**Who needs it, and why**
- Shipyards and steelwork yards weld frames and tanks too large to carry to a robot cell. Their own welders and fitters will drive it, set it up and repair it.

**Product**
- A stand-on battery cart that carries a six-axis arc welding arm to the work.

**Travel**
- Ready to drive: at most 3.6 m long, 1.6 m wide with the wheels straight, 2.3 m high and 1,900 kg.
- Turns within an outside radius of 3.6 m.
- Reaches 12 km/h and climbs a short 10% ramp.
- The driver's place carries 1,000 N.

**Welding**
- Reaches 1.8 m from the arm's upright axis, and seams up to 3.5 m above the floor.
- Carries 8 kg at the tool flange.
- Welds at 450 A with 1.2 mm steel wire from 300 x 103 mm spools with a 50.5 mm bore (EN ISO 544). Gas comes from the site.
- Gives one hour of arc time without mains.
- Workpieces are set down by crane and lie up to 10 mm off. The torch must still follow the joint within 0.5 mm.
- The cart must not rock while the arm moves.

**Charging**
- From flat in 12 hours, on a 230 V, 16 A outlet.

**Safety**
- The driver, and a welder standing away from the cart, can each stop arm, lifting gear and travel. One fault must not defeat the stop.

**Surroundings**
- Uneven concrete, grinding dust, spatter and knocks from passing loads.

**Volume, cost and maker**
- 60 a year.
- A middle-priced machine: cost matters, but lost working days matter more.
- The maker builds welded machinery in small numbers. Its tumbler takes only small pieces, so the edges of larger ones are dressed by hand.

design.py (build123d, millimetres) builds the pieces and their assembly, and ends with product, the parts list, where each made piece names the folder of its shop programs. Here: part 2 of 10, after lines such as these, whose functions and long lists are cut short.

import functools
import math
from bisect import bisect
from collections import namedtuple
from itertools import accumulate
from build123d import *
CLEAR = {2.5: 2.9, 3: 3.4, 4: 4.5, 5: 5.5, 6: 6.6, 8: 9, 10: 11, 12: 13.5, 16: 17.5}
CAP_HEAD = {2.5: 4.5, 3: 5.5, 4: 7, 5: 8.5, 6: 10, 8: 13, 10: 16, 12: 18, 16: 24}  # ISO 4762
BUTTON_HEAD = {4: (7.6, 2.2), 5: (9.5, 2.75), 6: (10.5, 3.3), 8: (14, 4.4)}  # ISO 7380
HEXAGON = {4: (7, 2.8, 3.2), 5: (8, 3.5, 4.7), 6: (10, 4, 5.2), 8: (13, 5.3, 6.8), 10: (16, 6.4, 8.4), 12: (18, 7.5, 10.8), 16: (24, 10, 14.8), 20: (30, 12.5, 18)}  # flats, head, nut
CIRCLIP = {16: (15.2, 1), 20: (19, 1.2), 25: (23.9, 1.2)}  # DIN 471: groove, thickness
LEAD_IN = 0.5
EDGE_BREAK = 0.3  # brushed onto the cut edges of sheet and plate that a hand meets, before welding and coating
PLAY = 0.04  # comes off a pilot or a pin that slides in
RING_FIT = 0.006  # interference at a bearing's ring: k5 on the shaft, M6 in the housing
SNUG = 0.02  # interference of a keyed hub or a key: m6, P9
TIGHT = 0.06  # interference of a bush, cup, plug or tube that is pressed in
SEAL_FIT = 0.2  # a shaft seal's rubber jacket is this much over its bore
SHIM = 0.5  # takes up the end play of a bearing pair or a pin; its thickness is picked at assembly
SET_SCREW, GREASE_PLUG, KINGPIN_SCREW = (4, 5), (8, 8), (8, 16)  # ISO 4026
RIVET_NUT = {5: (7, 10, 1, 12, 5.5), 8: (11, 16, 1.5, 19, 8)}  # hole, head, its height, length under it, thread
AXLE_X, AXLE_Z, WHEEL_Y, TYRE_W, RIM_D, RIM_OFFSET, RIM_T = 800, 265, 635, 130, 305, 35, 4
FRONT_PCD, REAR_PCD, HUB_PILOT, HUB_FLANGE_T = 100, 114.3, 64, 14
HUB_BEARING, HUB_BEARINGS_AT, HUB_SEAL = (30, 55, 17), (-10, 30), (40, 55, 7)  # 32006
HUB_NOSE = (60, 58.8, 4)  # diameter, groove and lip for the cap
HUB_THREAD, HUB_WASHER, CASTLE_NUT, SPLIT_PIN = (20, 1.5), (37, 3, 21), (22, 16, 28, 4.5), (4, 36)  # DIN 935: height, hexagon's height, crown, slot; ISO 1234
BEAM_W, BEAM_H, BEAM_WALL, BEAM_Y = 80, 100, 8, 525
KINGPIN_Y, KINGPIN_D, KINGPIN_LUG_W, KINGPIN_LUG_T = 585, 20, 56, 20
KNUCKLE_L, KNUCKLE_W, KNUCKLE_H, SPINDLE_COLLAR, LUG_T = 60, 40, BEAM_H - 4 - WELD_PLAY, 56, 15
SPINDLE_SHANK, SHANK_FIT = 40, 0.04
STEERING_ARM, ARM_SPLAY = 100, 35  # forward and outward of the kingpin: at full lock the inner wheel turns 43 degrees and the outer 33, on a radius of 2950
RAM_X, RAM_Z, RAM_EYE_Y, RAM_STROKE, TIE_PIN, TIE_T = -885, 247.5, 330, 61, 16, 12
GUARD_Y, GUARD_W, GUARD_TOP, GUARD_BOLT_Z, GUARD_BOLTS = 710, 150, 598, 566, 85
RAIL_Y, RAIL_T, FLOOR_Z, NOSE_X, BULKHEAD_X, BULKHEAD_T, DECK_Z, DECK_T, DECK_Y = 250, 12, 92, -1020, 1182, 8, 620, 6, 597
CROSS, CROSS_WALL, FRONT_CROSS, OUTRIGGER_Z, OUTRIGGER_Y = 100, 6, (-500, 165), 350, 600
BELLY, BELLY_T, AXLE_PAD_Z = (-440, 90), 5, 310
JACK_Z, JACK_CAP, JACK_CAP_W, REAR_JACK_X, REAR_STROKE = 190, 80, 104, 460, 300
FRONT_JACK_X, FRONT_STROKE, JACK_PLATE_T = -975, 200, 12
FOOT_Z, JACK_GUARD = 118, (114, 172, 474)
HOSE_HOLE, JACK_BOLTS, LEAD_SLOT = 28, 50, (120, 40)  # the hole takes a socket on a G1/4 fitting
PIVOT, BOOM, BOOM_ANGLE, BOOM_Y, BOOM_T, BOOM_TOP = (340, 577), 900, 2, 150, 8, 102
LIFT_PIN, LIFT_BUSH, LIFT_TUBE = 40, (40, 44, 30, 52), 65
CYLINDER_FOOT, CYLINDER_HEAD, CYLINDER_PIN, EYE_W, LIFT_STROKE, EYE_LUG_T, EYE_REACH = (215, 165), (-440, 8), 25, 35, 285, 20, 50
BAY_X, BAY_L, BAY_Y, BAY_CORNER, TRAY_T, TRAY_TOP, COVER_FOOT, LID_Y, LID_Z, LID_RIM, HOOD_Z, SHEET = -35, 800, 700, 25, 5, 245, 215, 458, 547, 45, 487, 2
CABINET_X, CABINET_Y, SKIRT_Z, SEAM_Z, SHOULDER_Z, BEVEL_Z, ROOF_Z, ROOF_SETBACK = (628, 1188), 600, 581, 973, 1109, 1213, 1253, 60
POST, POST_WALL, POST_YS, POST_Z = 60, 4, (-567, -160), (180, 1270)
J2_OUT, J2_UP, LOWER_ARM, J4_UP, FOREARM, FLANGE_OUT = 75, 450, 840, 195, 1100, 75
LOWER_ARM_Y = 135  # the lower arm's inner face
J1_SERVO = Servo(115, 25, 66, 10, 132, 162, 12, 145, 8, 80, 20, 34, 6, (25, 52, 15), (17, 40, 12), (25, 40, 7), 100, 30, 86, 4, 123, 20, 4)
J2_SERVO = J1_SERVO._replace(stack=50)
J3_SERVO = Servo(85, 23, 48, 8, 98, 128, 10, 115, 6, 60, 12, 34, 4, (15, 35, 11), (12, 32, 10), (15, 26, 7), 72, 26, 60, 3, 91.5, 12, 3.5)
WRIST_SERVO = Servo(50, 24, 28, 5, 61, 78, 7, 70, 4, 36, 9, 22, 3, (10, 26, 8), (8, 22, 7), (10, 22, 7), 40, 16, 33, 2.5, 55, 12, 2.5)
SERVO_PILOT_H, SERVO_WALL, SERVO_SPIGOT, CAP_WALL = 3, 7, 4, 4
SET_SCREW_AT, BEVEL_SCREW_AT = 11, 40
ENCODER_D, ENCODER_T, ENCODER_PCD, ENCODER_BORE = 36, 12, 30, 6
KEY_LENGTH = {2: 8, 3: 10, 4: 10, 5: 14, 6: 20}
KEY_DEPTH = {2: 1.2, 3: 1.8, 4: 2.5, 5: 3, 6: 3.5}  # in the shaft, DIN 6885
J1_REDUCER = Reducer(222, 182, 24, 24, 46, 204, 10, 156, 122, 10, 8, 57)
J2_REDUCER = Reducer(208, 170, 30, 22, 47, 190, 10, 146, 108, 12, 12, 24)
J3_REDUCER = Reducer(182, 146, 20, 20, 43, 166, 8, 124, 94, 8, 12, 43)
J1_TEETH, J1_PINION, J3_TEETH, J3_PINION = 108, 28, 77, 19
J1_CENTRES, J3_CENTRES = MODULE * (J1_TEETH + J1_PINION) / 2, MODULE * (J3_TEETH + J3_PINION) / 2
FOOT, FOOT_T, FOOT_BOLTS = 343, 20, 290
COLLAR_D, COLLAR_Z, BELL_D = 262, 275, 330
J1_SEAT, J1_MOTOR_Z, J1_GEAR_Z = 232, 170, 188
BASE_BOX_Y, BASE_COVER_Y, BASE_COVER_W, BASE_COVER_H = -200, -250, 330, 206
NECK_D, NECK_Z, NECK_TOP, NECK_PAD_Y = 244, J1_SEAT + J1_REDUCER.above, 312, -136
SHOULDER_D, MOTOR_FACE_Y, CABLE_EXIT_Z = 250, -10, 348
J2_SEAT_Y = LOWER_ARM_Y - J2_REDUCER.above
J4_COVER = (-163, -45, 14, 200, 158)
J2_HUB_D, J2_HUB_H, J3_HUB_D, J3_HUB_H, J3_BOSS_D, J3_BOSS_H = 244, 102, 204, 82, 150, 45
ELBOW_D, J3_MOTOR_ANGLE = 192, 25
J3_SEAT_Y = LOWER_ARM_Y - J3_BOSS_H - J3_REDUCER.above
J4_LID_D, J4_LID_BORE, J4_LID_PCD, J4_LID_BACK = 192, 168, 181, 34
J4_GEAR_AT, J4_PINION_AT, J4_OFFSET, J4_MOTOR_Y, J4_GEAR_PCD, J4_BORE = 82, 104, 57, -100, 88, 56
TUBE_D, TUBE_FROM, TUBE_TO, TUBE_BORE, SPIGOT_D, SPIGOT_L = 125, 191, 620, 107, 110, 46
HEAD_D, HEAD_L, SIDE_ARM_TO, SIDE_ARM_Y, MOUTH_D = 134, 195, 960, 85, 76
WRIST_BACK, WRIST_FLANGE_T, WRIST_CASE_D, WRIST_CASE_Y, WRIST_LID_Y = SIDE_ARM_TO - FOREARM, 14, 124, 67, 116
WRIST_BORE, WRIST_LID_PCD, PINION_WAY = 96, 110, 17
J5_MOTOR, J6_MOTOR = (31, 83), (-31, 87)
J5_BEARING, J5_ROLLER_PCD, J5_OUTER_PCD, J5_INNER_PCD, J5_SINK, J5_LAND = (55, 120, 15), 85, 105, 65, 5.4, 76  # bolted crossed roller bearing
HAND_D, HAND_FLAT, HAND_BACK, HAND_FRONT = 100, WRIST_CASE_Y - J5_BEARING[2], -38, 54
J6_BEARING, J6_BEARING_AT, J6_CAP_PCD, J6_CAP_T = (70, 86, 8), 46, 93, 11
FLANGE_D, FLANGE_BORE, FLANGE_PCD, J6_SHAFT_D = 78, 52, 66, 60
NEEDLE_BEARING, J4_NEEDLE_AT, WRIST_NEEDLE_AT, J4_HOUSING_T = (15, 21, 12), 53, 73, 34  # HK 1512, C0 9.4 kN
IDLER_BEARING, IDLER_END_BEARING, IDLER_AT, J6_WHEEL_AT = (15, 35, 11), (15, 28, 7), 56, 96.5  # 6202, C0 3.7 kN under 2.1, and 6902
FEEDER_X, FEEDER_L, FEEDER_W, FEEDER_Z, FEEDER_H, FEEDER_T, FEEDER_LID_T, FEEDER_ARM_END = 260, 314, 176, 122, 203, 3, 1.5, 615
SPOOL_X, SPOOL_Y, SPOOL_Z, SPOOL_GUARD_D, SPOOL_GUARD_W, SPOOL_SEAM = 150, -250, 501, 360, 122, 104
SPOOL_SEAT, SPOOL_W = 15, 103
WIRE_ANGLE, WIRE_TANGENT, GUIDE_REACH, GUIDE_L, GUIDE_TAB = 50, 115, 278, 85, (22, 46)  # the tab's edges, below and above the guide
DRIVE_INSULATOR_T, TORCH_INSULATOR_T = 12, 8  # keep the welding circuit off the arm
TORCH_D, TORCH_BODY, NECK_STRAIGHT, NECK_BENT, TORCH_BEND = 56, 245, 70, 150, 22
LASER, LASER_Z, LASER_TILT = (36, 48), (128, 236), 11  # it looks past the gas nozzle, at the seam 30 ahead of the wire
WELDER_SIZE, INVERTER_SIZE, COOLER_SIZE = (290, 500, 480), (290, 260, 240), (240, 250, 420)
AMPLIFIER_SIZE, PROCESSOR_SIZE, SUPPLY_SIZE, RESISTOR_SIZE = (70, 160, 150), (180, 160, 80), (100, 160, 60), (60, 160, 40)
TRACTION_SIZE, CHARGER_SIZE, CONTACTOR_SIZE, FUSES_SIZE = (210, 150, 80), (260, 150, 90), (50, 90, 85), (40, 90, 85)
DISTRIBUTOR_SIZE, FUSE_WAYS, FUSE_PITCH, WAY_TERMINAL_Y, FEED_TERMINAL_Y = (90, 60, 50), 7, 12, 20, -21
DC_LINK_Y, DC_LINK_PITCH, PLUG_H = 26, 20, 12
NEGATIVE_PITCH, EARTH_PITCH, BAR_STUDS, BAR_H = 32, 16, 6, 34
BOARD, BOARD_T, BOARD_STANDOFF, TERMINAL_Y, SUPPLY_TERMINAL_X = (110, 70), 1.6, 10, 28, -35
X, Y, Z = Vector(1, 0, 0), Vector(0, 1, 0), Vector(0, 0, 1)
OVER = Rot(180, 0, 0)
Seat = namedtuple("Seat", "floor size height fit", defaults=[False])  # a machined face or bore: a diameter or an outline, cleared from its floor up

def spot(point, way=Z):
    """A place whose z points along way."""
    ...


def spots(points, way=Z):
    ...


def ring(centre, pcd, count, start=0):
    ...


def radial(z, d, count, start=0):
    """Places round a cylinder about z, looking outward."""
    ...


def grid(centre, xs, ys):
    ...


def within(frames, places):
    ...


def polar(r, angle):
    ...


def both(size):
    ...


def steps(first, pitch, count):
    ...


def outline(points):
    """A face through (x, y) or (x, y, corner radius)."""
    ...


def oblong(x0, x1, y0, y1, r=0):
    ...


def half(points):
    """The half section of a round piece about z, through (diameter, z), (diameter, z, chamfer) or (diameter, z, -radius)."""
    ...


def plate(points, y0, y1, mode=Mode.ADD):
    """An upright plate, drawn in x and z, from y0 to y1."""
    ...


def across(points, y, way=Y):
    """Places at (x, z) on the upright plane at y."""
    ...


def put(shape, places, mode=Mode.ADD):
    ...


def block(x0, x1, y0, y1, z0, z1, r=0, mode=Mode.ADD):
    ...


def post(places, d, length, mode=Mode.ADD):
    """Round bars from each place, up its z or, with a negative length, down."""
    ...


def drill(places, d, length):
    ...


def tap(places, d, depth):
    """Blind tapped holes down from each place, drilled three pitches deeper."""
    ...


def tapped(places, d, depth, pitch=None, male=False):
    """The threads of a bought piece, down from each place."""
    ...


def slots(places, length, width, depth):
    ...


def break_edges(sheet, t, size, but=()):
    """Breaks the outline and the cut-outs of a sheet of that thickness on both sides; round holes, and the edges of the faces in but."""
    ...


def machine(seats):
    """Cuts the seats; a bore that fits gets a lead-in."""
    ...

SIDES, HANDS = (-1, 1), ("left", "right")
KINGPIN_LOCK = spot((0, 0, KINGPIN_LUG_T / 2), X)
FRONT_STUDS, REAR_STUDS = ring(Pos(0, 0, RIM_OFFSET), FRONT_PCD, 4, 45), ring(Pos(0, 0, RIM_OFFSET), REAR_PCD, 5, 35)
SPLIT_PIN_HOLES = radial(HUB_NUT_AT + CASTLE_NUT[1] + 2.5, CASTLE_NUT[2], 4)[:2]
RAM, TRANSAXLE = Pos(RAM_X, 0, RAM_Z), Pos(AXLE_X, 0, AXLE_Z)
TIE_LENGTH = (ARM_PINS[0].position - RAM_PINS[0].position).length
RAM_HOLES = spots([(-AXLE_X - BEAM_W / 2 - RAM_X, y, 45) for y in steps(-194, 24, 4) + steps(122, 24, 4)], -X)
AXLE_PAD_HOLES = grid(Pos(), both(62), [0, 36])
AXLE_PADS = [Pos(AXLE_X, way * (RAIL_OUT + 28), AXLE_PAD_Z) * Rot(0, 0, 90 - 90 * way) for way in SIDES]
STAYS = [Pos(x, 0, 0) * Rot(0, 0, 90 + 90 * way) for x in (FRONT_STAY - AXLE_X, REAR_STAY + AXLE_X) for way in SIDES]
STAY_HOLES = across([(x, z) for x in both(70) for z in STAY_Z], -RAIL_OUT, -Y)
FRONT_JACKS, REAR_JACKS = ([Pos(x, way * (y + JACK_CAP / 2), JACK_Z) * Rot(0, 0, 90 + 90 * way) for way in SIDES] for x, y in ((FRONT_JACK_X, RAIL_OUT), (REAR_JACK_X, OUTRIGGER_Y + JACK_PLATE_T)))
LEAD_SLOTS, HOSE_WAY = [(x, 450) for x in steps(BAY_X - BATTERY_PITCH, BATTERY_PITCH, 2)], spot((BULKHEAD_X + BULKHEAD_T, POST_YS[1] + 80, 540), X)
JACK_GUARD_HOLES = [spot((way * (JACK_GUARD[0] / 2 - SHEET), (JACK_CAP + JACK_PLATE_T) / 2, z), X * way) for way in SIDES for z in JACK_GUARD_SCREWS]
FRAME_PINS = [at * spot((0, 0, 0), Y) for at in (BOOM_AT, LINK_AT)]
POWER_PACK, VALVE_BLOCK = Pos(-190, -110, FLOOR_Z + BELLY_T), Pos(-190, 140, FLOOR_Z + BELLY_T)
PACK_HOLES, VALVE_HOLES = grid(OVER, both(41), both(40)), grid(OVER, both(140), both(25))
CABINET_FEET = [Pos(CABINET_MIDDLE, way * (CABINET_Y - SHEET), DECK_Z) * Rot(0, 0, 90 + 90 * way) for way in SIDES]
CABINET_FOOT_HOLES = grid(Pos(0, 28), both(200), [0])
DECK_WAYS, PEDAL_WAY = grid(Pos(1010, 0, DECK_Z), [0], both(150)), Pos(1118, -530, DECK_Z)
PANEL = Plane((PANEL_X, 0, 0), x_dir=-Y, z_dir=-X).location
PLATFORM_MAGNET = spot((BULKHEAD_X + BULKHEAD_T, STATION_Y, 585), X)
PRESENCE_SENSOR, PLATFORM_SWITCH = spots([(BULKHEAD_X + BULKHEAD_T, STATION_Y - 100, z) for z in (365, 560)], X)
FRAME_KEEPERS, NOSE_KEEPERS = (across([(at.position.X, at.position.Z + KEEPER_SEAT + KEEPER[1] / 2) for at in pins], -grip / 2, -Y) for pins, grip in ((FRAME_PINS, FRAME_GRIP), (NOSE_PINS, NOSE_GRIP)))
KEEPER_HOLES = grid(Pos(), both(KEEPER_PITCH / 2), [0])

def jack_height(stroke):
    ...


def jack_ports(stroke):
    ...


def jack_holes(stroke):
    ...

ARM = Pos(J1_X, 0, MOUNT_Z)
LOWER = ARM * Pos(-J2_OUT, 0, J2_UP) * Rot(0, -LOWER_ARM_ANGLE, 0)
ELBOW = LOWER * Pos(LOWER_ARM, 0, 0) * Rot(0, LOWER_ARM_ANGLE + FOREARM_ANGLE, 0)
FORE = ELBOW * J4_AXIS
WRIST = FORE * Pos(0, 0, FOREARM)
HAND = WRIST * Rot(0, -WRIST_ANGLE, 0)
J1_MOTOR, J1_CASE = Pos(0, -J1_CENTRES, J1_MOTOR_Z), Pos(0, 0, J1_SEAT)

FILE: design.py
J2_MOTOR, J2_CASE = spot((-J2_OUT, MOTOR_FACE_Y, J2_UP), Y), spot((-J2_OUT, J2_SEAT_Y, J2_UP), Y)

J3_FACE, J3_CASE = spot((0, MOTOR_FACE_Y, 0), Y) * Rot(0, 0, J3_MOTOR_ANGLE), spot((0, J3_SEAT_Y, 0), Y) * Rot(0, 0, J3_MOTOR_ANGLE)
J3_MOTOR = J3_FACE * Pos(J3_CENTRES, 0) * Rot(0, 0, -J3_MOTOR_ANGLE)
J4_MOTOR = spot((-J4_PINION_AT, J4_MOTOR_Y, J4_UP - J4_OFFSET), Y)
WRIST_MOTORS = [Pos(x, y, WRIST_BACK) for x, y in (J5_MOTOR, J6_MOTOR)]
J5_AXIS = spot((0, 0, 0), Y)

FOOT_HOLES = grid(Pos(), both(FOOT_BOLTS / 2), both(FOOT_BOLTS / 2))
FOOT_DOWELS = grid(Pos(), both(158), [105])
J1_CASE_HOLES = ring(Pos(), J1_REDUCER.case_pcd, 12, -30)[:9]
J2_CASE_HOLES = ring(Pos(), J2_REDUCER.case_pcd, 12, 15)
J3_CASE_HOLES = ring(Pos(), J3_REDUCER.case_pcd, 8, 22.5)
BASE_COVER_HOLES = spots([(x, BASE_BOX_Y, z) for x in both(62) for z in (48, 162)], -Y)
BATTERY_BOX_HOLES = spots([(x, BASE_BOX_Y, 105) for x in both(42)], -Y)
BASE_INLET = spot((BELL_D / 2 - 5, 0, 80), X)
BASE_STOP = spot((0, COLLAR_D / 2 + 1.5, COLLAR_Z - 20), Y)
NECK_PAD_HOLES = spots([(x, NECK_PAD_Y, NECK_Z + 16) for x in (-32, 0, 32)], -Y)
J2_COVER_HOLES = spots([(-J2_OUT + x, MOTOR_FACE_Y, J2_UP + z) for x in both(98) for z in both(30)], -Y)
J3_COVER_HOLES = spots([(-37, MOTOR_FACE_Y, -62), (112, MOTOR_FACE_Y, 45), (96, MOTOR_FACE_Y, -105)], -Y)
J4_COVER_HOLES = spots([(-J4_PINION_AT, J4_MOTOR_Y, z) for z in (J4_COVER[2] + 20, J4_COVER[3] - 20)], -Y)
FEEDER_ARM_HOLES = spots([(x, MOTOR_FACE_Y, z) for x, z in (polar(79, a) for a in (50, 75, 100))], -Y)
J4_LID_HOLES = ring(OVER, J4_LID_PCD, 8, 22.5)
J4_GEAR_HOLES = ring(Pos(0, 0, J4_GEAR_AT) * OVER, J4_GEAR_PCD, 6)
TUBE_HOLES = [radial(z, TUBE_D, 6, 30) for z in (TUBE_FROM + SPIGOT_L / 2, TUBE_TO - SPIGOT_L / 2)]
WRIST_HOLES = grid(Pos(0, SIDE_ARM_Y, WRIST_BACK), both(42), both(38.5))
WRIST_DOWELS = [Pos(x, SIDE_ARM_Y + y, WRIST_BACK) for x, y in ((0, -38.5), (20, 38.5))]
J5_OUTER_HOLES = ring(spot((0, WRIST_CASE_Y, 0), -Y), J5_OUTER_PCD, 8, 22.5)
J5_INNER_HOLES = ring(spot((0, HAND_FLAT, 0), Y), J5_INNER_PCD, 8, 22.5)
WRIST_LID_HOLES = ring(spot((0, WRIST_LID_Y, 0), Y), WRIST_LID_PCD, 4, 45)
J6_CAP_HOLES = ring(Pos(0, 0, HAND_FRONT), J6_CAP_PCD, 6)
FLANGE_HOLES = ring(Pos(), FLANGE_PCD, 6)
FLANGE_DOWEL, TORCH_DOWEL = ring(Pos(), FLANGE_PCD, 2, 30)  # pilot and dowel of the flange also take the fixture that zeroes the six axes
# Each gearbox has a plug to fill it by and one to let the old grease out
J1_PLUGS = grid(Pos(0, 0, J1_MOTOR_Z) * OVER, both(52), [-20])
J2_PLUGS = spots([(-J2_OUT, MOTOR_FACE_Y, J2_UP + z) for z in both(78)], -Y)
J3_PLUGS = spots([(-44, MOTOR_FACE_Y, -12), (-5, MOTOR_FACE_Y, -45)], -Y)
J4_PLUGS, WRIST_PLUGS = ring(Pos(0, 0, J4_LID_BACK) * OVER, 124, 2), ring(Pos(0, 0, 9), 60, 2)
IDLER_KEY = Pos(IDLER_BEARING[0] / 2 - KEY_DEPTH[5], 0, J6_WHEEL_AT + 8)
HUBS = [(Pos(0, 0, J2_HUB_H - 3), J2_HUB_D - 8), (Pos(LOWER_ARM, 0, J3_HUB_H - 3), J3_HUB_D - 8)]
HARNESS_Z = J2_HUB_H + 12
HARNESS_CLIPS = grid(HUBS[0][0] * Pos(0, 0, 2), (50, 85), [0])
CLIP_HOLE = Pos(0, 20)
LOWER_LINK = LOWER * spot((0, LOWER_ARM_Y, 0), Y)
FOREARM_AXIS, HAND_AXIS = Plane(FORE).z_dir, Plane(HAND).z_dir


def servo_levels(s):
    """The z of the stator's seat, the housing's end, the brake's face, the encoder's face and the cap's end."""
    stator = -SERVO_WALL - s.front[2] - 2 - s.windings
    end = stator - s.stack - s.windings - SERVO_SPIGOT - 1
    brake = end + 1 - s.rear[2]
    return stator, end, brake, brake - s.brake_t, brake - s.brake_t - ENCODER_T - s.lead_way - CAP_WALL


def servo_holes(s):
    return ring(OVER, s.pcd, 4, 45)


def tie_holes(s):
    return ring(OVER, s.tie_pcd, 4)


def brake_holes(s):
    return ring(OVER, s.brake_pcd, 3, 90)


def brake_shaft(s):
    """The diameter and the key of the brake's seat."""
    return {17: (15, 5), 12: (11, 4), 8: (7, 2)}[s.rear[0]]


def servo_keys(s):
    """The places of the output key and the brake's key."""
    d, width = brake_shaft(s)
    return Pos(s.out_d / 2 - KEY_DEPTH[s.key], 0, s.out - 3 - KEY_LENGTH[s.key] / 2), Pos(d / 2 - KEY_DEPTH[width], 0, servo_levels(s)[2] - 2 - KEY_LENGTH[width] / 2)


def servo_rounds(s):
    """The ground seats of the shaft, (diameter, from, to): output, front bearing, rear bearing and encoder."""
    _, end, brake, encoder = servo_levels(s)[:4]
    return (s.out_d + SNUG, 5, s.out), (s.front[0] + RING_FIT, -SERVO_WALL - s.front[2], 5), (s.rear[0] + RING_FIT, brake + 1, end + SERVO_SPIGOT), (ENCODER_BORE - PLAY, encoder - ENCODER_T + 2, encoder + 1)


def on_shaft(d, z):
    """Where a set screw lies whose tip bears on that shaft."""
    return spot((0, d / 2 + SET_SCREW[1], z), Y)


def output_holes(r):
    return ring(Pos(), r.out_pcd, r.out_count, 15)


def hub_holes(d):
    return ring(Pos(), d - 11, 4, 45)


def mesh(gear, pinion, toward_pinion, toward_gear):
    """The turn that brings a gear's teeth between those of its pinion, which is not turned."""
    return Rot(0, 0, (toward_pinion + (180 + toward_gear * pinion) / gear) % (360 / gear))


def gear_holes(r):
    return ring(OVER, r.bore + 20, 6)


ENCODER_HOLES = ring(OVER, ENCODER_PCD, 2)
MOTORS = [ARM * J1_MOTOR, ARM * J2_MOTOR, ELBOW * J3_MOTOR, ELBOW * J4_MOTOR * Pos(0, 0, -J4_HOUSING_T), *within(WRIST, WRIST_MOTORS)]
SERVOS = [J1_SERVO, J2_SERVO, J3_SERVO, WRIST_SERVO, WRIST_SERVO, WRIST_SERVO]
MOTOR_LINKS = ["pedestal", "turret", "elbow", "elbow", "forearm", "forearm"]
LEAD_ANGLES = [-90, -90, 90, -90, 0, 0]
J1_GEAR = ARM * J1_CASE * Pos(0, 0, -J1_REDUCER.below - 4) * mesh(J1_TEETH, J1_PINION, -90, 90)
J3_GEAR = ELBOW * J3_CASE * Pos(0, 0, -J3_REDUCER.below - 4) * mesh(J3_TEETH, J3_PINION, 0, 180 + J3_MOTOR_ANGLE)


def servo_place(joint, part):
    """Where a part of that joint's servo lies; a list for screws. The seal's lip looks toward the gearbox's grease."""
    s = SERVOS[joint - 1]
    stator, _, brake, encoder, end = servo_levels(s)
    at = lambda z: MOTORS[joint - 1] * Pos(0, 0, z)
    return {"flange": at(0), "seal": at(SERVO_PILOT_H - s.seal[2]), "front bearing": at(-SERVO_WALL - s.front[2]), "stator": at(stator), "rear bearing": at(brake + 3), "shim": at(brake + 3 - SHIM), "brake": at(brake), "encoder": at(encoder),
            "socket": at(end) * Rot(0, 0, LEAD_ANGLES[joint - 1]), "output key": at(0) * servo_keys(s)[0], "brake key": at(0) * servo_keys(s)[1], "pinion": at(5),
            "set screw": at(0) * on_shaft(s.out_d + SNUG, SET_SCREW_AT),
            "brake screws": within(at(encoder + s.tie + 1), brake_holes(s)), "encoder screws": within(at(encoder - ENCODER_T + 4), ENCODER_HOLES),
            "tie screws": within(at(brake - CAP_WALL), tie_holes(s)), "flange screws": within(at(-s.flange_t), servo_holes(s))}[part]


def servo_places(part, *joints):
    places = [servo_place(joint, part) for joint in joints]
    return sum(places, []) if part.endswith("screws") else places

FEEDER = ELBOW * Pos(FEEDER_X, 0, FEEDER_Z)
FEEDER_FEET = grid(Pos(0, -56, FEEDER_T), both(130), both(14))
FEEDER_LID_HOLES = [spot((0, way * FEEDER_W / 2, z), Y * way) for way, z in zip(SIDES, (43, 105))]
WIRE_Z = J4_UP - FEEDER_Z
DRIVE_Z = FEEDER_T + DRIVE_INSULATOR_T
WIRE_DRIVE_HOLES = grid(Pos(-40, 0, DRIVE_Z) * OVER, both(50), both(12))
INSULATOR_HOLES = grid(Pos(-40, 0, FEEDER_T) * OVER, both(75), both(12))
FEED_ROLL = spot((-40, 7, WIRE_Z - 18.35), -Y)  # its groove lies on the wire's line
TORCH_SOCKET, FEED_CONTROLLER, CONTROLLER_HOLES = spot((-FEEDER_L / 2, 0, WIRE_Z), -X), Pos(105, 8, FEEDER_T), grid(OVER, both(20), [0])
SIGNAL_SOCKET = spot((-FEEDER_L / 2, 45, WIRE_Z + 30), -X)
GAS_VALVE, FEEDER_INLET = Pos(40, 55, FEEDER_T), spot((FEEDER_L / 2, 0, WIRE_Z), X)
FEEDER_FLOOR_HOLES = INSULATOR_HOLES + within(GAS_VALVE, grid(OVER, both(12), [0])) + within(FEED_CONTROLLER, CONTROLLER_HOLES)
SPOOL = spot((SPOOL_X, SPOOL_Y, SPOOL_Z), -Y)
SPOOL_HOLES = ring(OVER, 96, 3, 30)
SPOOL_MIDDLE = SPOOL_SEAT + SPOOL_W / 2
WIRE_LINE = SPOOL * Rot(0, 0, WIRE_ANGLE) * Pos(0, -WIRE_TANGENT)  # x runs along the wire from where it leaves the winding
WIRE_GUIDE = WIRE_LINE * spot((GUIDE_REACH, 0, SPOOL_MIDDLE), X)
NOZZLE = Pos(0, 0, TORCH_BODY + NECK_STRAIGHT) * Rot(0, TORCH_BEND, 0) * Pos(0, 0, NECK_BENT)
LASER_HOLES = spots([(TORCH_D / 2, 0, z) for z in (150, 210)], X)
LASER_FACE = Pos((TORCH_D + LASER[0]) / 2, 0, LASER_Z[1]) * Rot(0, LASER_TILT, 0)

WELDER, INVERTER, COOLER = Pos(800, 290, DECK_Z), Pos(800, -110, DECK_Z), Pos(832, -400, DECK_Z)
INVERTER_STUDS = spots([(INVERTER_SIZE[0] / 2, -100, 52), (INVERTER_SIZE[0] / 2, -90, 170)], X)  # 48 V minus and plus
FLOOR_UNITS = [(WELDER, WELDER_SIZE), (INVERTER, INVERTER_SIZE), (COOLER, COOLER_SIZE)]
AMPLIFIERS = grid(PANEL, steps(-500, 85, 6), [985])
PROCESSOR, SUPPLY, RESISTOR = PANEL * Pos(80, 985), PANEL * Pos(250, 985), PANEL * Pos(330, 760)
TRACTION, CHARGER = PANEL * Pos(-400, 760), PANEL * Pos(-130, 760)
CONTACTORS = grid(PANEL, steps(60, 70, 3), [760])
FUSE_BLOCK, RECEIVER, INTERLOCK = PANEL * Pos(262, 760), PANEL * Pos(400, 790), PANEL * Pos(530, 770)
DISTRIBUTOR = PANEL * Pos(362, 1035)
WAY_TERMINALS = grid(Pos(0, WAY_TERMINAL_Y, DISTRIBUTOR_SIZE[2]), steps(FUSE_PITCH * (1 - FUSE_WAYS) / 2, FUSE_PITCH, FUSE_WAYS), [0])
FEED_TERMINAL = Pos(0, FEED_TERMINAL_Y, DISTRIBUTOR_SIZE[2])
DC_LINK_TERMINALS = grid(Pos(0, DC_LINK_Y, AMPLIFIER_SIZE[2]), both(DC_LINK_PITCH / 2), [0])
NEGATIVE_BAR, EARTH_BAR = PANEL * Pos(130, 672), PANEL * Pos(460, 690)
STOP_BOARD, BRAKE_BOARD = (PANEL * Pos(480, v, BOARD_STANDOFF) for v in (880, 1020))
BOARD_HOLES = grid(Pos(), both(BOARD[0] / 2 - 5), both(BOARD[1] / 2 - 5))
WALL_UNITS = [*((at, AMPLIFIER_SIZE) for at in AMPLIFIERS), (PROCESSOR, PROCESSOR_SIZE), (SUPPLY, SUPPLY_SIZE), (RESISTOR, RESISTOR_SIZE), (TRACTION, TRACTION_SIZE), (CHARGER, CHARGER_SIZE),
              *((at, CONTACTOR_SIZE) for at in CONTACTORS), *((at, FUSES_SIZE) for at in (FUSE_BLOCK, RECEIVER, INTERLOCK)), (DISTRIBUTOR, DISTRIBUTOR_SIZE)]


def floor_holes(size):
    return grid(OVER, both(size[0] / 2 - 30), both(size[1] / 2 - 55))


def wall_holes(size):
    return grid(Pos(), [0] if size[0] < 150 else both(size[0] / 2 - 20), both(size[1] / 2 + 8))


def bar_holes(pitch):
    return grid(Pos(), both(pitch * BAR_STUDS / 2 + 8), [0])


def bar_studs(pitch):
    return grid(Pos(0, 0, BAR_H), steps(pitch * (1 - BAR_STUDS) / 2, pitch, BAR_STUDS), [0])


BAR_HOLES = within(NEGATIVE_BAR, bar_holes(NEGATIVE_PITCH)) + within(EARTH_BAR, bar_holes(EARTH_PITCH))


# ---- Standard parts


def shank(d, length):
    return [(d, 0), (d, -length, min(0.12 * d, 0.6)), (0, -length)]


def socket(d, top, flats):
    extrude(Plane.XY.offset(top) * outline([polar(flats / math.sqrt(3), a) for a in steps(0, 60, 6)]), -0.5 * d, mode=Mode.SUBTRACT)


def make_cap_screw(d, length):
    with BuildPart() as screw:
        revolve(half([(0, d), (CAP_HEAD[d], d, 0.1 * d), (CAP_HEAD[d], 0), *shank(d, length)]), Axis.Z)
        socket(d, d, 0.8 * d)
    return screw.part


def make_button_screw(d, length):
    head, high = BUTTON_HEAD[d]
    with BuildPart() as screw:
        revolve(half([(0, high), (0.45 * head, high), (0.9 * head, 0.4 * high), (head, 0.15 * high), (head, 0), *shank(d, length)]), Axis.Z)
        socket(0.7 * d, high, 0.6 * d)
    return screw.part


def make_sunk_screw(d, length):
    with BuildPart() as screw:
        revolve(half([(0, 0), (2.24 * d, 0), (d, -0.62 * d), *shank(d, length)[1:]]), Axis.Z)
        socket(0.8 * d, 0, 0.6 * d)
    return screw.part


def make_bolt(d, length):
    flats, high, _ = HEXAGON[d]
    with BuildPart() as bolt:
        with BuildSketch():
            RegularPolygon(flats / 2, 6, major_radius=False)
        extrude(amount=high)
        revolve(half([(0, 0), *shank(d, length)]), Axis.Z)
    return bolt.part


def make_set_screw(d, length):
    with BuildPart() as screw:
        revolve(half([(0, 0), *shank(d, length)]), Axis.Z)
        socket(d, 0, d / 2)
    return screw.part


def make_tapping_screw():
    with BuildPart() as screw:
        revolve(half([(0, 4), (6, 4), (9.1, 2.3), (9.1, 0), (4.8, 0), (4.8, -9.2), (1, -13), (0, -13)]), Axis.Z)
        for w, h in ((4.4, 0.9), (0.9, 4.4)):
            block(*both(w / 2), *both(h / 2), 2, 4, mode=Mode.SUBTRACT)
    return screw.part


def make_panel_nut(d):
    with BuildPart() as nut:
        with BuildSketch():
            RegularPolygon(d / 2 + 3, 6, major_radius=False)
            Circle(d / 2, mode=Mode.SUBTRACT)
        extrude(amount=5)
    return nut.part


def make_nut(d):
    flats, _, high = HEXAGON[d]
    with BuildPart() as nut:
        with BuildSketch():
            RegularPolygon(flats / 2, 6, major_radius=False)
            Circle(d / 2, mode=Mode.SUBTRACT)
        extrude(amount=high)
    return nut.part


def make_lock_nut(d):
    (flats, _, high), collar = HEXAGON[d], max(0.3 * d, 1.8)
    with BuildPart() as nut:
        add(make_nut(d))
        revolve(half([(d, high), (0.94 * flats, high), (0.8 * flats, high + collar), (d, high + collar)]), Axis.Z)
    return nut.part


def make_castle_nut():
    d, (high, hexagon, crown, slot) = HUB_THREAD[0], CASTLE_NUT
    with BuildPart() as nut:
        with BuildSketch():
            RegularPolygon(HEXAGON[d][0] / 2, 6, major_radius=False, rotation=30)
        extrude(amount=hexagon)
        post([Pos()], crown, high)
        drill([Pos()], d, high)
        with BuildSketch(Plane.XY.offset(hexagon)):
            for turn in steps(0, 60, 3):
                Rectangle(crown + 2, slot, rotation=turn)
        extrude(amount=high - hexagon, mode=Mode.SUBTRACT)
    return nut.part


def make_split_pin():
    """Its eye seats on z = 0, and its half-round legs are bent apart behind the nut's crown."""
    (hole, length), grip, gap = SPLIT_PIN, CASTLE_NUT[2], 0.04
    d = 0.9 * hole
    with BuildPart() as pin:
        for way, leg in zip(SIDES, (length, length + hole)):
            with BuildSketch() as wire:
                Circle(d / 2)
                with Locations((way * (gap - d), 0)):
                    Rectangle(2 * d, 2 * d, mode=Mode.SUBTRACT)
            with BuildLine(Plane.XZ) as path:
                FilletPolyline((way * gap, 1), (way * gap, -grip - d), (way * (leg - grip - 2), -grip - d), radius=d)
            sweep(Pos(0, 0, 1) * wire.sketch, path=path.line)
        put(make_round(2 * d, d, d, 0.8), [spot((0, -d / 2, d), Y)])
    return pin.part


def make_rivet_nut(d):
    """Its head seats on z = 0. The collar that setting folds behind the wall is left out"""
    hole, head, high, length, thread = RIVET_NUT[d]
    with BuildPart() as nut:
        revolve(half([(1.12 * d, high), (head, high), (head, 0), (hole, 0), (hole, -length, 0.4), (d, -length), (d, thread - length), (1.12 * d, thread - length)]), Axis.Z)
    return nut.part


def rivet_thread(d):
    length, thread = RIVET_NUT[d][3:]
    return tapped([Pos(0, 0, thread - length)], d, thread)


def make_round(d, length, bore=0, edge=0):
    """A pin, washer, spacer or plain ring that stands on z = 0."""
    with BuildPart() as piece:
        revolve(half([(bore, 0), (d, 0, edge), (d, length, edge), (bore, length)]), Axis.Z)
    return piece.part


def make_box_section(w, h, wall, length):
    """It lies along y, centred."""
    with BuildPart() as box:
        plate(oblong(*both(w / 2), *both(h / 2), 2 * wall), *both(length / 2))
        plate(oblong(*both(w / 2 - wall), *both(h / 2 - wall), wall), *both(length / 2), Mode.SUBTRACT)
    return box.part


def make_bent_tube(points, d, wall, radius):
    with BuildPart() as tube:
        with BuildLine() as path:
            FilletPolyline(*points, radius=radius)
        with BuildSketch(Plane(points[0], z_dir=Vector(points[1]) - Vector(points[0]))):
            Circle(d / 2)
            Circle(d / 2 - wall, mode=Mode.SUBTRACT)
        sweep(path=path.line)
    return tube.part


def make_pin(d, grip):
    """A pin along z, centred, with a circlip's groove at each end of its grip."""
    (groove, thick), end = CIRCLIP[d], grip / 2 + CIRCLIP[d][1] + 0.1 * d + 1.5
    top = [(d - PLAY, grip / 2), (groove, grip / 2), (groove, grip / 2 + thick + 0.1), (d - PLAY, grip / 2 + thick + 0.1), (d - PLAY, end, 1), (0, end)]
    with BuildPart() as pin:
        revolve(half(top + [(p[0], -p[1], *p[2:]) for p in top[::-1]]), Axis.Z)
    return pin.part


def ends(places, length):
    """Both ends of something that is centred on each place, looking outward."""
    return [at * turn * Pos(0, 0, length / 2) for at in places for turn in (Pos(), OVER)]


def make_inner_ring(bore, outside, width):
    return make_round(bore + 0.32 * (outside - bore), width, bore)


def make_outer_ring(bore, outside, width):
    return make_round(outside, width, bore + 0.32 * (outside - bore) + 0.1)


def make_lip_seal(bore, outside, width):
    """The air side lies on z = 0, and the sprung lip is drawn as it lies on the shaft."""
    room = outside - bore
    with BuildPart() as seal:
        revolve(half([(outside + SEAL_FIT, 0), (outside + SEAL_FIT, width, 0.3), (bore + 0.75 * room, width), (bore + 0.75 * room, 0.3 * width), (bore + 0.35 * room, 0.3 * width),
                      (bore + 0.35 * room, 0.9 * width), (bore, 0.72 * width), (bore + 0.2 * room, 0)]), Axis.Z)
    return seal.part


def make_key(width, length):
    """DIN 6885 A, along z, with its seat's floor on x = 0."""
    with BuildPart() as key:
        with BuildSketch(Plane.YZ):
            SlotOverall(length, width, rotation=90)
        extrude(amount=width)
    return key.part


def make_circlip(d):
    (groove, thick), wide = CIRCLIP[d], 0.09 * d + 0.8
    with BuildPart() as clip:
        with BuildSketch():
            with Locations((0, 0.2 * wide)):
                Circle(groove / 2 + 0.8 * wide)
            with Locations((0, -0.3 * groove)):
                Rectangle(4.5 * wide, d, align=(Align.CENTER, Align.MAX))
            Circle(groove / 2 + 1.5 * wide, mode=Mode.INTERSECT)
            Circle(groove / 2, mode=Mode.SUBTRACT)
            Rectangle(1.4 * wide, d, align=(Align.CENTER, Align.MAX), mode=Mode.SUBTRACT)
        extrude(amount=thick)
    return clip.part


def make_flanged_bush(bore, outside, length, flange):
    """The flange, 2 thick, seats on z = 0."""
    with BuildPart() as bush:
        revolve(half([(bore, 2), (flange, 2), (flange, 0), (outside + TIGHT, 0), (outside + TIGHT, 2 - length, 0.6), (bore, 2 - length)]), Axis.Z)
    return bush.part


def make_grommet(hole, bore, wall):
    """It sits in a wall that lies below z = 0; with no bore it is a blanking plug."""
    with BuildPart() as grommet:
        revolve(half([(bore, 3), (hole + 8, 3, 1.5), (hole + 8, 0), (hole, 0), (hole, -wall), (hole + 3, -wall), (hole, -wall - 3), (bore, -wall - 3)]), Axis.Z)
    return grommet.part


def make_slot_grommet(length, width, wall):
    """It lines a slot in a wall that lies below z = 0."""
    with BuildPart() as grommet:
        for over, low, high in ((4, 0, 3), (0, -wall, 0), (1.5, -wall - 2, -wall)):
            block(*both(length / 2 + over), *both(width / 2 + over), low, high, width / 2 + over)
        slots([Pos(0, 0, 3)], length - 4, width - 4, wall + 5)
    return grommet.part


# ---- Frame


def make_rail(edge=EDGE_BREAK):
    beam, tower = AXLE_Z + BEAM_H / 2, PIVOT[1] + 63
    with BuildPart() as rail:
        plate([(NOSE_X, JACK_Z, 10), (-930, JACK_Z), (-930, beam, 12), (BEAM_W / 2 - AXLE_X, beam), (BEAM_W / 2 - AXLE_X, JACK_Z), (-640, FLOOR_Z, 60), (560, FLOOR_Z, 60), (700, POST_Z[0], 60),
               (AXLE_X - 45, POST_Z[0]), (AXLE_X - 45, AXLE_PAD_Z, 30), (AXLE_X + 45, AXLE_PAD_Z, 30), (AXLE_X + 45, POST_Z[0]), (BULKHEAD_X, POST_Z[0]), (BULKHEAD_X, DECK_Z - DECK_T), (430, DECK_Z - DECK_T, 30),
               (PIVOT[0] + 45, tower, 50), (PIVOT[0] - 62, tower, 50), (230, HOOD_Z - SHEET, 30), (-440, HOOD_Z - SHEET, 20), (-540, 300, 40), (-664, 300, 30), (-686, 586, 10), (-880, 586, 10), (-894, 505, 10), (NOSE_X, 505, 10)], *both(RAIL_T / 2))
        plate(oblong(*(REAR_JACK_X + v for v in both(CROSS / 2 + 0.2)), OUTRIGGER_Z - CROSS / 2, OUTRIGGER_Z + CROSS / 2 + 0.4, 2 * CROSS_WALL), *both(RAIL_T), Mode.SUBTRACT)
        on_face = lambda places: across({(round(at.position.X, 3), round(at.position.Z, 3)) for at in places}, RAIL_T / 2)
        drill(on_face(FRAME_PINS), LIFT_PIN, -RAIL_T)
        drill(on_face(within(FRAME_KEEPERS, KEEPER_HOLES)), 10, -RAIL_T)
        drill(on_face(within(FRONT_JACKS, jack_holes(FRONT_STROKE))), CLEAR[10], -RAIL_T)
        drill(on_face(within(STAYS, STAY_HOLES)), 8, -RAIL_T)
        slots(across(LEAD_SLOTS, RAIL_T / 2), *LEAD_SLOT, RAIL_T)  # for the batteries' leads
        drill(on_face(within(FRONT_JACKS, jack_ports(FRONT_STROKE)) + within(REAR_JACKS, jack_ports(REAR_STROKE))), HOSE_HOLE, -RAIL_T)
        break_edges(rail, RAIL_T, edge)
    return rail.part


def make_nose_plate(edge=EDGE_BREAK):
    with BuildPart() as nose:
        block(0, BULKHEAD_T, *both(RAIL_Y), AXLE_Z + BEAM_H / 2, 495)
        break_edges(nose, BULKHEAD_T, edge)
    return nose.part


def make_belly_plate(edge=EDGE_BREAK):
    with BuildPart() as belly:
        block(*BELLY, *both(RAIL_Y), FLOOR_Z, FLOOR_Z + BELLY_T)
        drill(within(POWER_PACK, PACK_HOLES), CLEAR[10], BELLY_T)
        drill(within(VALVE_BLOCK, VALVE_HOLES), CLEAR[8], BELLY_T)
        break_edges(belly, BELLY_T, edge)
    return belly.part


def make_axle_beam():
    with BuildPart() as beam:
        add(make_box_section(BEAM_W, BEAM_H, BEAM_WALL, 2 * BEAM_Y))
        drill(within(Pos(AXLE_X, 0, -AXLE_Z) * RAM, RAM_HOLES), 8, -BEAM_WALL)
    return beam.part


def make_kingpin_lug():
    r = KINGPIN_LUG_W / 2
    with BuildPart() as lug:
        extrude(outline([(-22, -135), (22, -135), (r, -60), (r, r, r), (-r, r, r), (-r, -60)]), KINGPIN_LUG_T)
        drill([Pos()], KINGPIN_D, KINGPIN_LUG_T)
        drill([KINGPIN_LOCK], KINGPIN_SCREW[0], r)
    return lug.part


def make_axle_pad():
    with BuildPart() as pad:
        extrude(outline([(-85, -28), (85, -28), (85, 56, 12), (-85, 56, 12)]), RAIL_T)
        drill(AXLE_PAD_HOLES, CLEAR[12], RAIL_T)
    return pad.part


def make_eye_lug():
    with BuildPart() as lug:
        plate([(EYE_REACH, -38), (EYE_REACH, 38), (-32, 32, 30), (-32, -32, 30)], *both(EYE_LUG_T / 2))
        drill(across([(0, 0)], EYE_LUG_T / 2), CYLINDER_PIN, -EYE_LUG_T)
    return lug.part


def make_jack_plate():
    with BuildPart() as mount:
        plate(oblong(*both(JACK_GUARD[0] / 2 - SHEET), 0, jack_height(REAR_STROKE), 6), JACK_CAP / 2, JACK_CAP / 2 + JACK_PLATE_T)
        drill(jack_holes(REAR_STROKE), CLEAR[10], JACK_PLATE_T)
        drill(jack_ports(REAR_STROKE), HOSE_HOLE, JACK_PLATE_T)
        tap(JACK_GUARD_HOLES, 5, 10)
    return mount.part


def make_bulkhead(edge=EDGE_BREAK):
    with BuildPart() as bulkhead:
        block(0, BULKHEAD_T, *both(DECK_Y), POST_Z[0], DECK_Z - DECK_T)
        drill([Pos(-BULKHEAD_X, 0) * HOSE_WAY], 50, -BULKHEAD_T)  # for the steering hoses
        drill([Pos(-BULKHEAD_X, 0) * PLATFORM_MAGNET], CLEAR[8], -BULKHEAD_T)
        drill(within(Pos(-BULKHEAD_X, 0), [PRESENCE_SENSOR, PLATFORM_SWITCH]), 22.3, -BULKHEAD_T)
        break_edges(bulkhead, BULKHEAD_T, edge)
    return bulkhead.part


def make_deck():
    with BuildPart() as deck:
        block(CABINET_X[0] + SHEET + 1, CABINET_X[1] - SHEET - 1, *both(DECK_Y), DECK_Z - DECK_T, DECK_Z, 3)
        drill(within(CABINET_FEET, CABINET_FOOT_HOLES), 6, -DECK_T)
        drill([at * hole for at, size in FLOOR_UNITS for hole in floor_holes(size)], CLEAR[8], DECK_T)
        drill(DECK_WAYS, 100, -DECK_T)  # for the leads of batteries, motors and valves
        drill([PEDAL_WAY], 20, -DECK_T)  # for the leads of pedal, presence sensor and platform switch
    return deck.part


def make_deck_gusset():
    with BuildPart() as gusset:
        plate([(0, 0), (-160, 0), (-160, -20), (-66, -50, 30), (-66, -300, 30), (-20, -400), (0, -400)], *both(BULKHEAD_T / 2))
    return gusset.part


# ---- Running gear


def make_tyre():
    w, d = TYRE_W / 2, 2 * AXLE_Z
    with BuildPart() as tyre:
        revolve(half([(RIM_D, 11 - w), (RIM_D + 31, 11 - w), (410, -w - 1, -90), (d, 5 - w, -34), (d, w - 5, -34), (410, w + 1, -90), (RIM_D + 31, w - 11), (RIM_D, w - 11)]), Axis.Z)
        put(make_round(d + 2, 5, d - 10), [Pos(0, 0, z - 2.5) for z in (*both(8), *both(23))], Mode.SUBTRACT)  # the tread is four plain grooves
    return tyre.part


def make_rim(studs):
    w, seat, face = TYRE_W / 2 - 11, RIM_OFFSET, RIM_OFFSET + RIM_T
    with BuildPart() as rim:
        revolve(half([(HUB_PILOT, seat), (150, seat, -8), (192, seat + 13, -14), (236, seat + 3, -20), (274, 12, -10), (274, -6), (297, -20), (297, -w - 4, -3), (RIM_D + 31, -w - 4), (RIM_D + 31, -w), (RIM_D, -w),
                      (RIM_D, w), (RIM_D + 31, w), (RIM_D + 31, w + 4, -2), (297, w + 4, -5), (297, 30, -5), (278, 18), (240, face + 3, -24), (192, face + 13, -18), (148, face, -4), (HUB_PILOT, face)]), Axis.Z)
        drill(studs, CLEAR[12], RIM_T)
        drill(ring(Pos(), 244, 8, 22.5), 20, 60)
        post([Pos(0, 143, 22)], 9, 32)  # valve
    return rim.part


KNUCKLE_SEAT = Seat(spot((0, -KNUCKLE_W / 2 - 1, 0), Y), SPINDLE_SHANK, KNUCKLE_W + 1)


def make_knuckle():
    with BuildPart() as knuckle:
        block(*both(KNUCKLE_L / 2), *both(KNUCKLE_W / 2), *both(KNUCKLE_H / 2))
        machine([KNUCKLE_SEAT])
        drill([Pos(0, 0, -KNUCKLE_H / 2)], KINGPIN_D + 4, KNUCKLE_H)
    return knuckle.part

SPINDLE_SEAT = (HUB_BEARING[0] - PLAY / 2, HUB_BEARINGS_AT[0], HUB_BEARINGS_AT[1] + HUB_BEARING[2] - 1)
SHANK_SEAT = (SPINDLE_SHANK + SHANK_FIT, *(KINGPIN_Y - WHEEL_Y + y for y in both(KNUCKLE_W / 2)))


def make_spindle():
    (shank_d, tail, root), (d, shoulder, end) = SHANK_SEAT, SPINDLE_SEAT
    with BuildPart() as spindle:
        revolve(half([(0, tail), (shank_d, tail, 1), (shank_d, root), (SPINDLE_COLLAR, root, LEAD_IN), (SPINDLE_COLLAR, root + 7), (HUB_SEAL[0], root + 11), (HUB_SEAL[0], shoulder, LEAD_IN), (d, shoulder), (d, end, LEAD_IN),
                      (HUB_THREAD[0], end), (HUB_THREAD[0], end + 31, 1.5), (0, end + 31)]), Axis.Z)
        drill([spot((0, -SPINDLE_COLLAR / 2, (tail + root) / 2), Y)], KINGPIN_D + 1, SPINDLE_COLLAR)
        drill(SPLIT_PIN_HOLES, SPLIT_PIN[0], -CASTLE_NUT[2])
    return spindle.part


def make_steering_arm():
    """The right one; the left one is the same, turned over."""
    with BuildPart() as arm:
        extrude(outline([(-KNUCKLE_L / 2, -KNUCKLE_W / 2), (-KNUCKLE_L / 2, KNUCKLE_W / 2), (-STEERING_ARM + 8, ARM_SPLAY + 18, 20), (-STEERING_ARM - 18, ARM_SPLAY + 18, 15), (-STEERING_ARM - 18, ARM_SPLAY - 16, 20)]), LUG_T / 2, both=True)
        drill([Pos(-STEERING_ARM, ARM_SPLAY, -LUG_T / 2)], TIE_PIN, LUG_T)
    return arm.part


def make_hub():
    (inner, outer), bore, width, flange = HUB_BEARINGS_AT, HUB_BEARING[1] - TIGHT, HUB_BEARING[2], RIM_OFFSET - HUB_FLANGE_T
    (nose, groove, lip), end = HUB_NOSE, outer + width + 7
    with BuildPart() as hub:
        revolve(half([(bore, inner - 8, LEAD_IN), (76, inner - 8, 1), (76, flange - 5), (84, flange), (132, flange, 1), (132, RIM_OFFSET, 1), (HUB_PILOT - 0.1, RIM_OFFSET), (HUB_PILOT - 0.1, end - lip - 4, LEAD_IN),
                      (groove, end - lip - 4), (groove, end - lip), (nose, end - lip), (nose, end, LEAD_IN), (bore, end, LEAD_IN), (bore, outer), (48, outer), (48, inner + width), (bore, inner + width)]), Axis.Z)
        drill(FRONT_STUDS, 12, -HUB_FLANGE_T)
    return hub.part


def make_bearing_cone():
    """Its back face lies on z = 0."""
    bore, _, width = HUB_BEARING
    with BuildPart() as cone:
        revolve(half([(bore, 0), (40, 0), (40, 1.5), (50, 4), (45, width - 1), (bore, width - 1)]), Axis.Z)
    return cone.part


def make_bearing_cup():
    _, outside, width = HUB_BEARING
    with BuildPart() as cup:
        revolve(half([(50.1, 4), (outside, 4), (outside, width), (44.7, width)]), Axis.Z)
    return cup.part


def make_hub_cap():
    """It seats on the hub's nose at z = 0, and its bead snaps into the groove behind."""
    (nose, groove, lip), skirt = HUB_NOSE, HUB_NOSE[2] + 3
    with BuildPart() as cap:
        revolve(half([(nose + 0.1, -skirt), (nose + 3, -skirt), (nose + 3, 1.5), (55, 2), (50, 25, -8), (0, 26), (0, 24.5), (47, 23.5, -6), (52, 0), (nose + 0.1, 0),
                      (nose + 0.1, -lip - 0.2), (groove + 0.2, -lip - 0.2), (groove + 0.2, -lip - 1.2)]), Axis.Z)
    return cap.part


def make_tie_link():
    """A track rod with bushed eyes; its sleeve has a left and a right thread, sets the toe, and is locked by two nuts."""
    middle = spot((TIE_LENGTH / 2, 0, TIE_T / 2), X)
    with BuildPart() as link:
        for x in (0, TIE_LENGTH):
            put(make_round(32, TIE_T, 0, 1), [Pos(x, 0)])
        block(0, TIE_LENGTH, -7, 7, 0.5, TIE_T - 0.5)
        post([middle * Pos(0, 0, -70)], 14, 140)
        post([middle * Pos(0, 0, -45)], 21, 90)
        put(make_nut(12), ends([middle], 90))
        drill([Pos(), Pos(TIE_LENGTH, 0)], TIE_PIN, TIE_T)
    return link.part


def make_ram_barrel():
    face = RAM_HOLES[0].position.X
    with BuildPart() as barrel:
        post(spots([(0, -170, 0)], Y), 70, 340)
        for y in (-205, 110):
            block(face - 12, face, y, y + 95, 10, 60)
        post([Pos(0, y) for y in both(95)], 22, 48)  # ports
        drill(spots([(0, -RAM_STROKE - 15, 0)], Y), 55, 2 * RAM_STROKE + 30)
        drill(spots([(0, -170, 0)], Y), 32.1, 340)
        drill(RAM_HOLES, CLEAR[8], 12)
    return barrel.part


def make_ram_rod():
    with BuildPart() as rod:
        post(spots([(0, 45 - RAM_EYE_Y, 0)], Y), 32, 2 * RAM_EYE_Y - 90)
        post(spots([(0, -15, 0)], Y), 54.9, 30)
        for y in (-RAM_EYE_Y - 15, RAM_EYE_Y - 60):
            block(-14, 14, y, y + 75, *both(LUG_T / 2), 12)
        drill([Pos(0, y, -LUG_T / 2) for y in both(RAM_EYE_Y)], TIE_PIN, LUG_T)
    return rod.part


def make_transaxle():
    with BuildPart() as housing:
        post(spots([(0, -600, 0)], Y), 76, 1200)
        plate([(-112, -112, 105), (112, -112, 105), (60, 250, 70), (-150, 250, 90)], -210, -70)
        put(make_round(180, 270, 0, 12), spots([(-50, -70, 165)], Y))  # motor
        put(make_round(130, 40, 0, 6), spots([(-50, 200, 165)], Y))  # parking brake
        block(-85, -15, 0, 110, 240, 280, 8)  # terminal box
        for at in within(TRANSAXLE.inverse(), AXLE_PADS):
            put(Solid.make_box(160, 74, 45), [at * Pos(-80, -22, -45)])
            drill(within(at, AXLE_PAD_HOLES), 12, -26)
        drill([spot((0, 600 * way, 0), Y * way) for way in SIDES], 35.1, -380)
    return housing.part


def make_half_shaft():
    with BuildPart() as shaft:
        revolve(half([(0, -414), (35, -414), (35, -34), (190, -34, 3), (190, 14, -8), (144, 20), (144, RIM_OFFSET, 1), (HUB_PILOT - 0.1, RIM_OFFSET), (HUB_PILOT - 0.1, 52, 2), (34, 52), (34, 62, 2), (0, 62)]), Axis.Z)
        drill(REAR_STUDS, 12, -22)
    return shaft.part


def guard_line(short):
    """A mudguard's outer line, x from the wheel's axis and z from the floor; short for the rear ones."""
    return [(-262, 428) if short else (-290, 385), (-150, GUARD_TOP, 16), (340, GUARD_TOP, 253), (340, 170)]
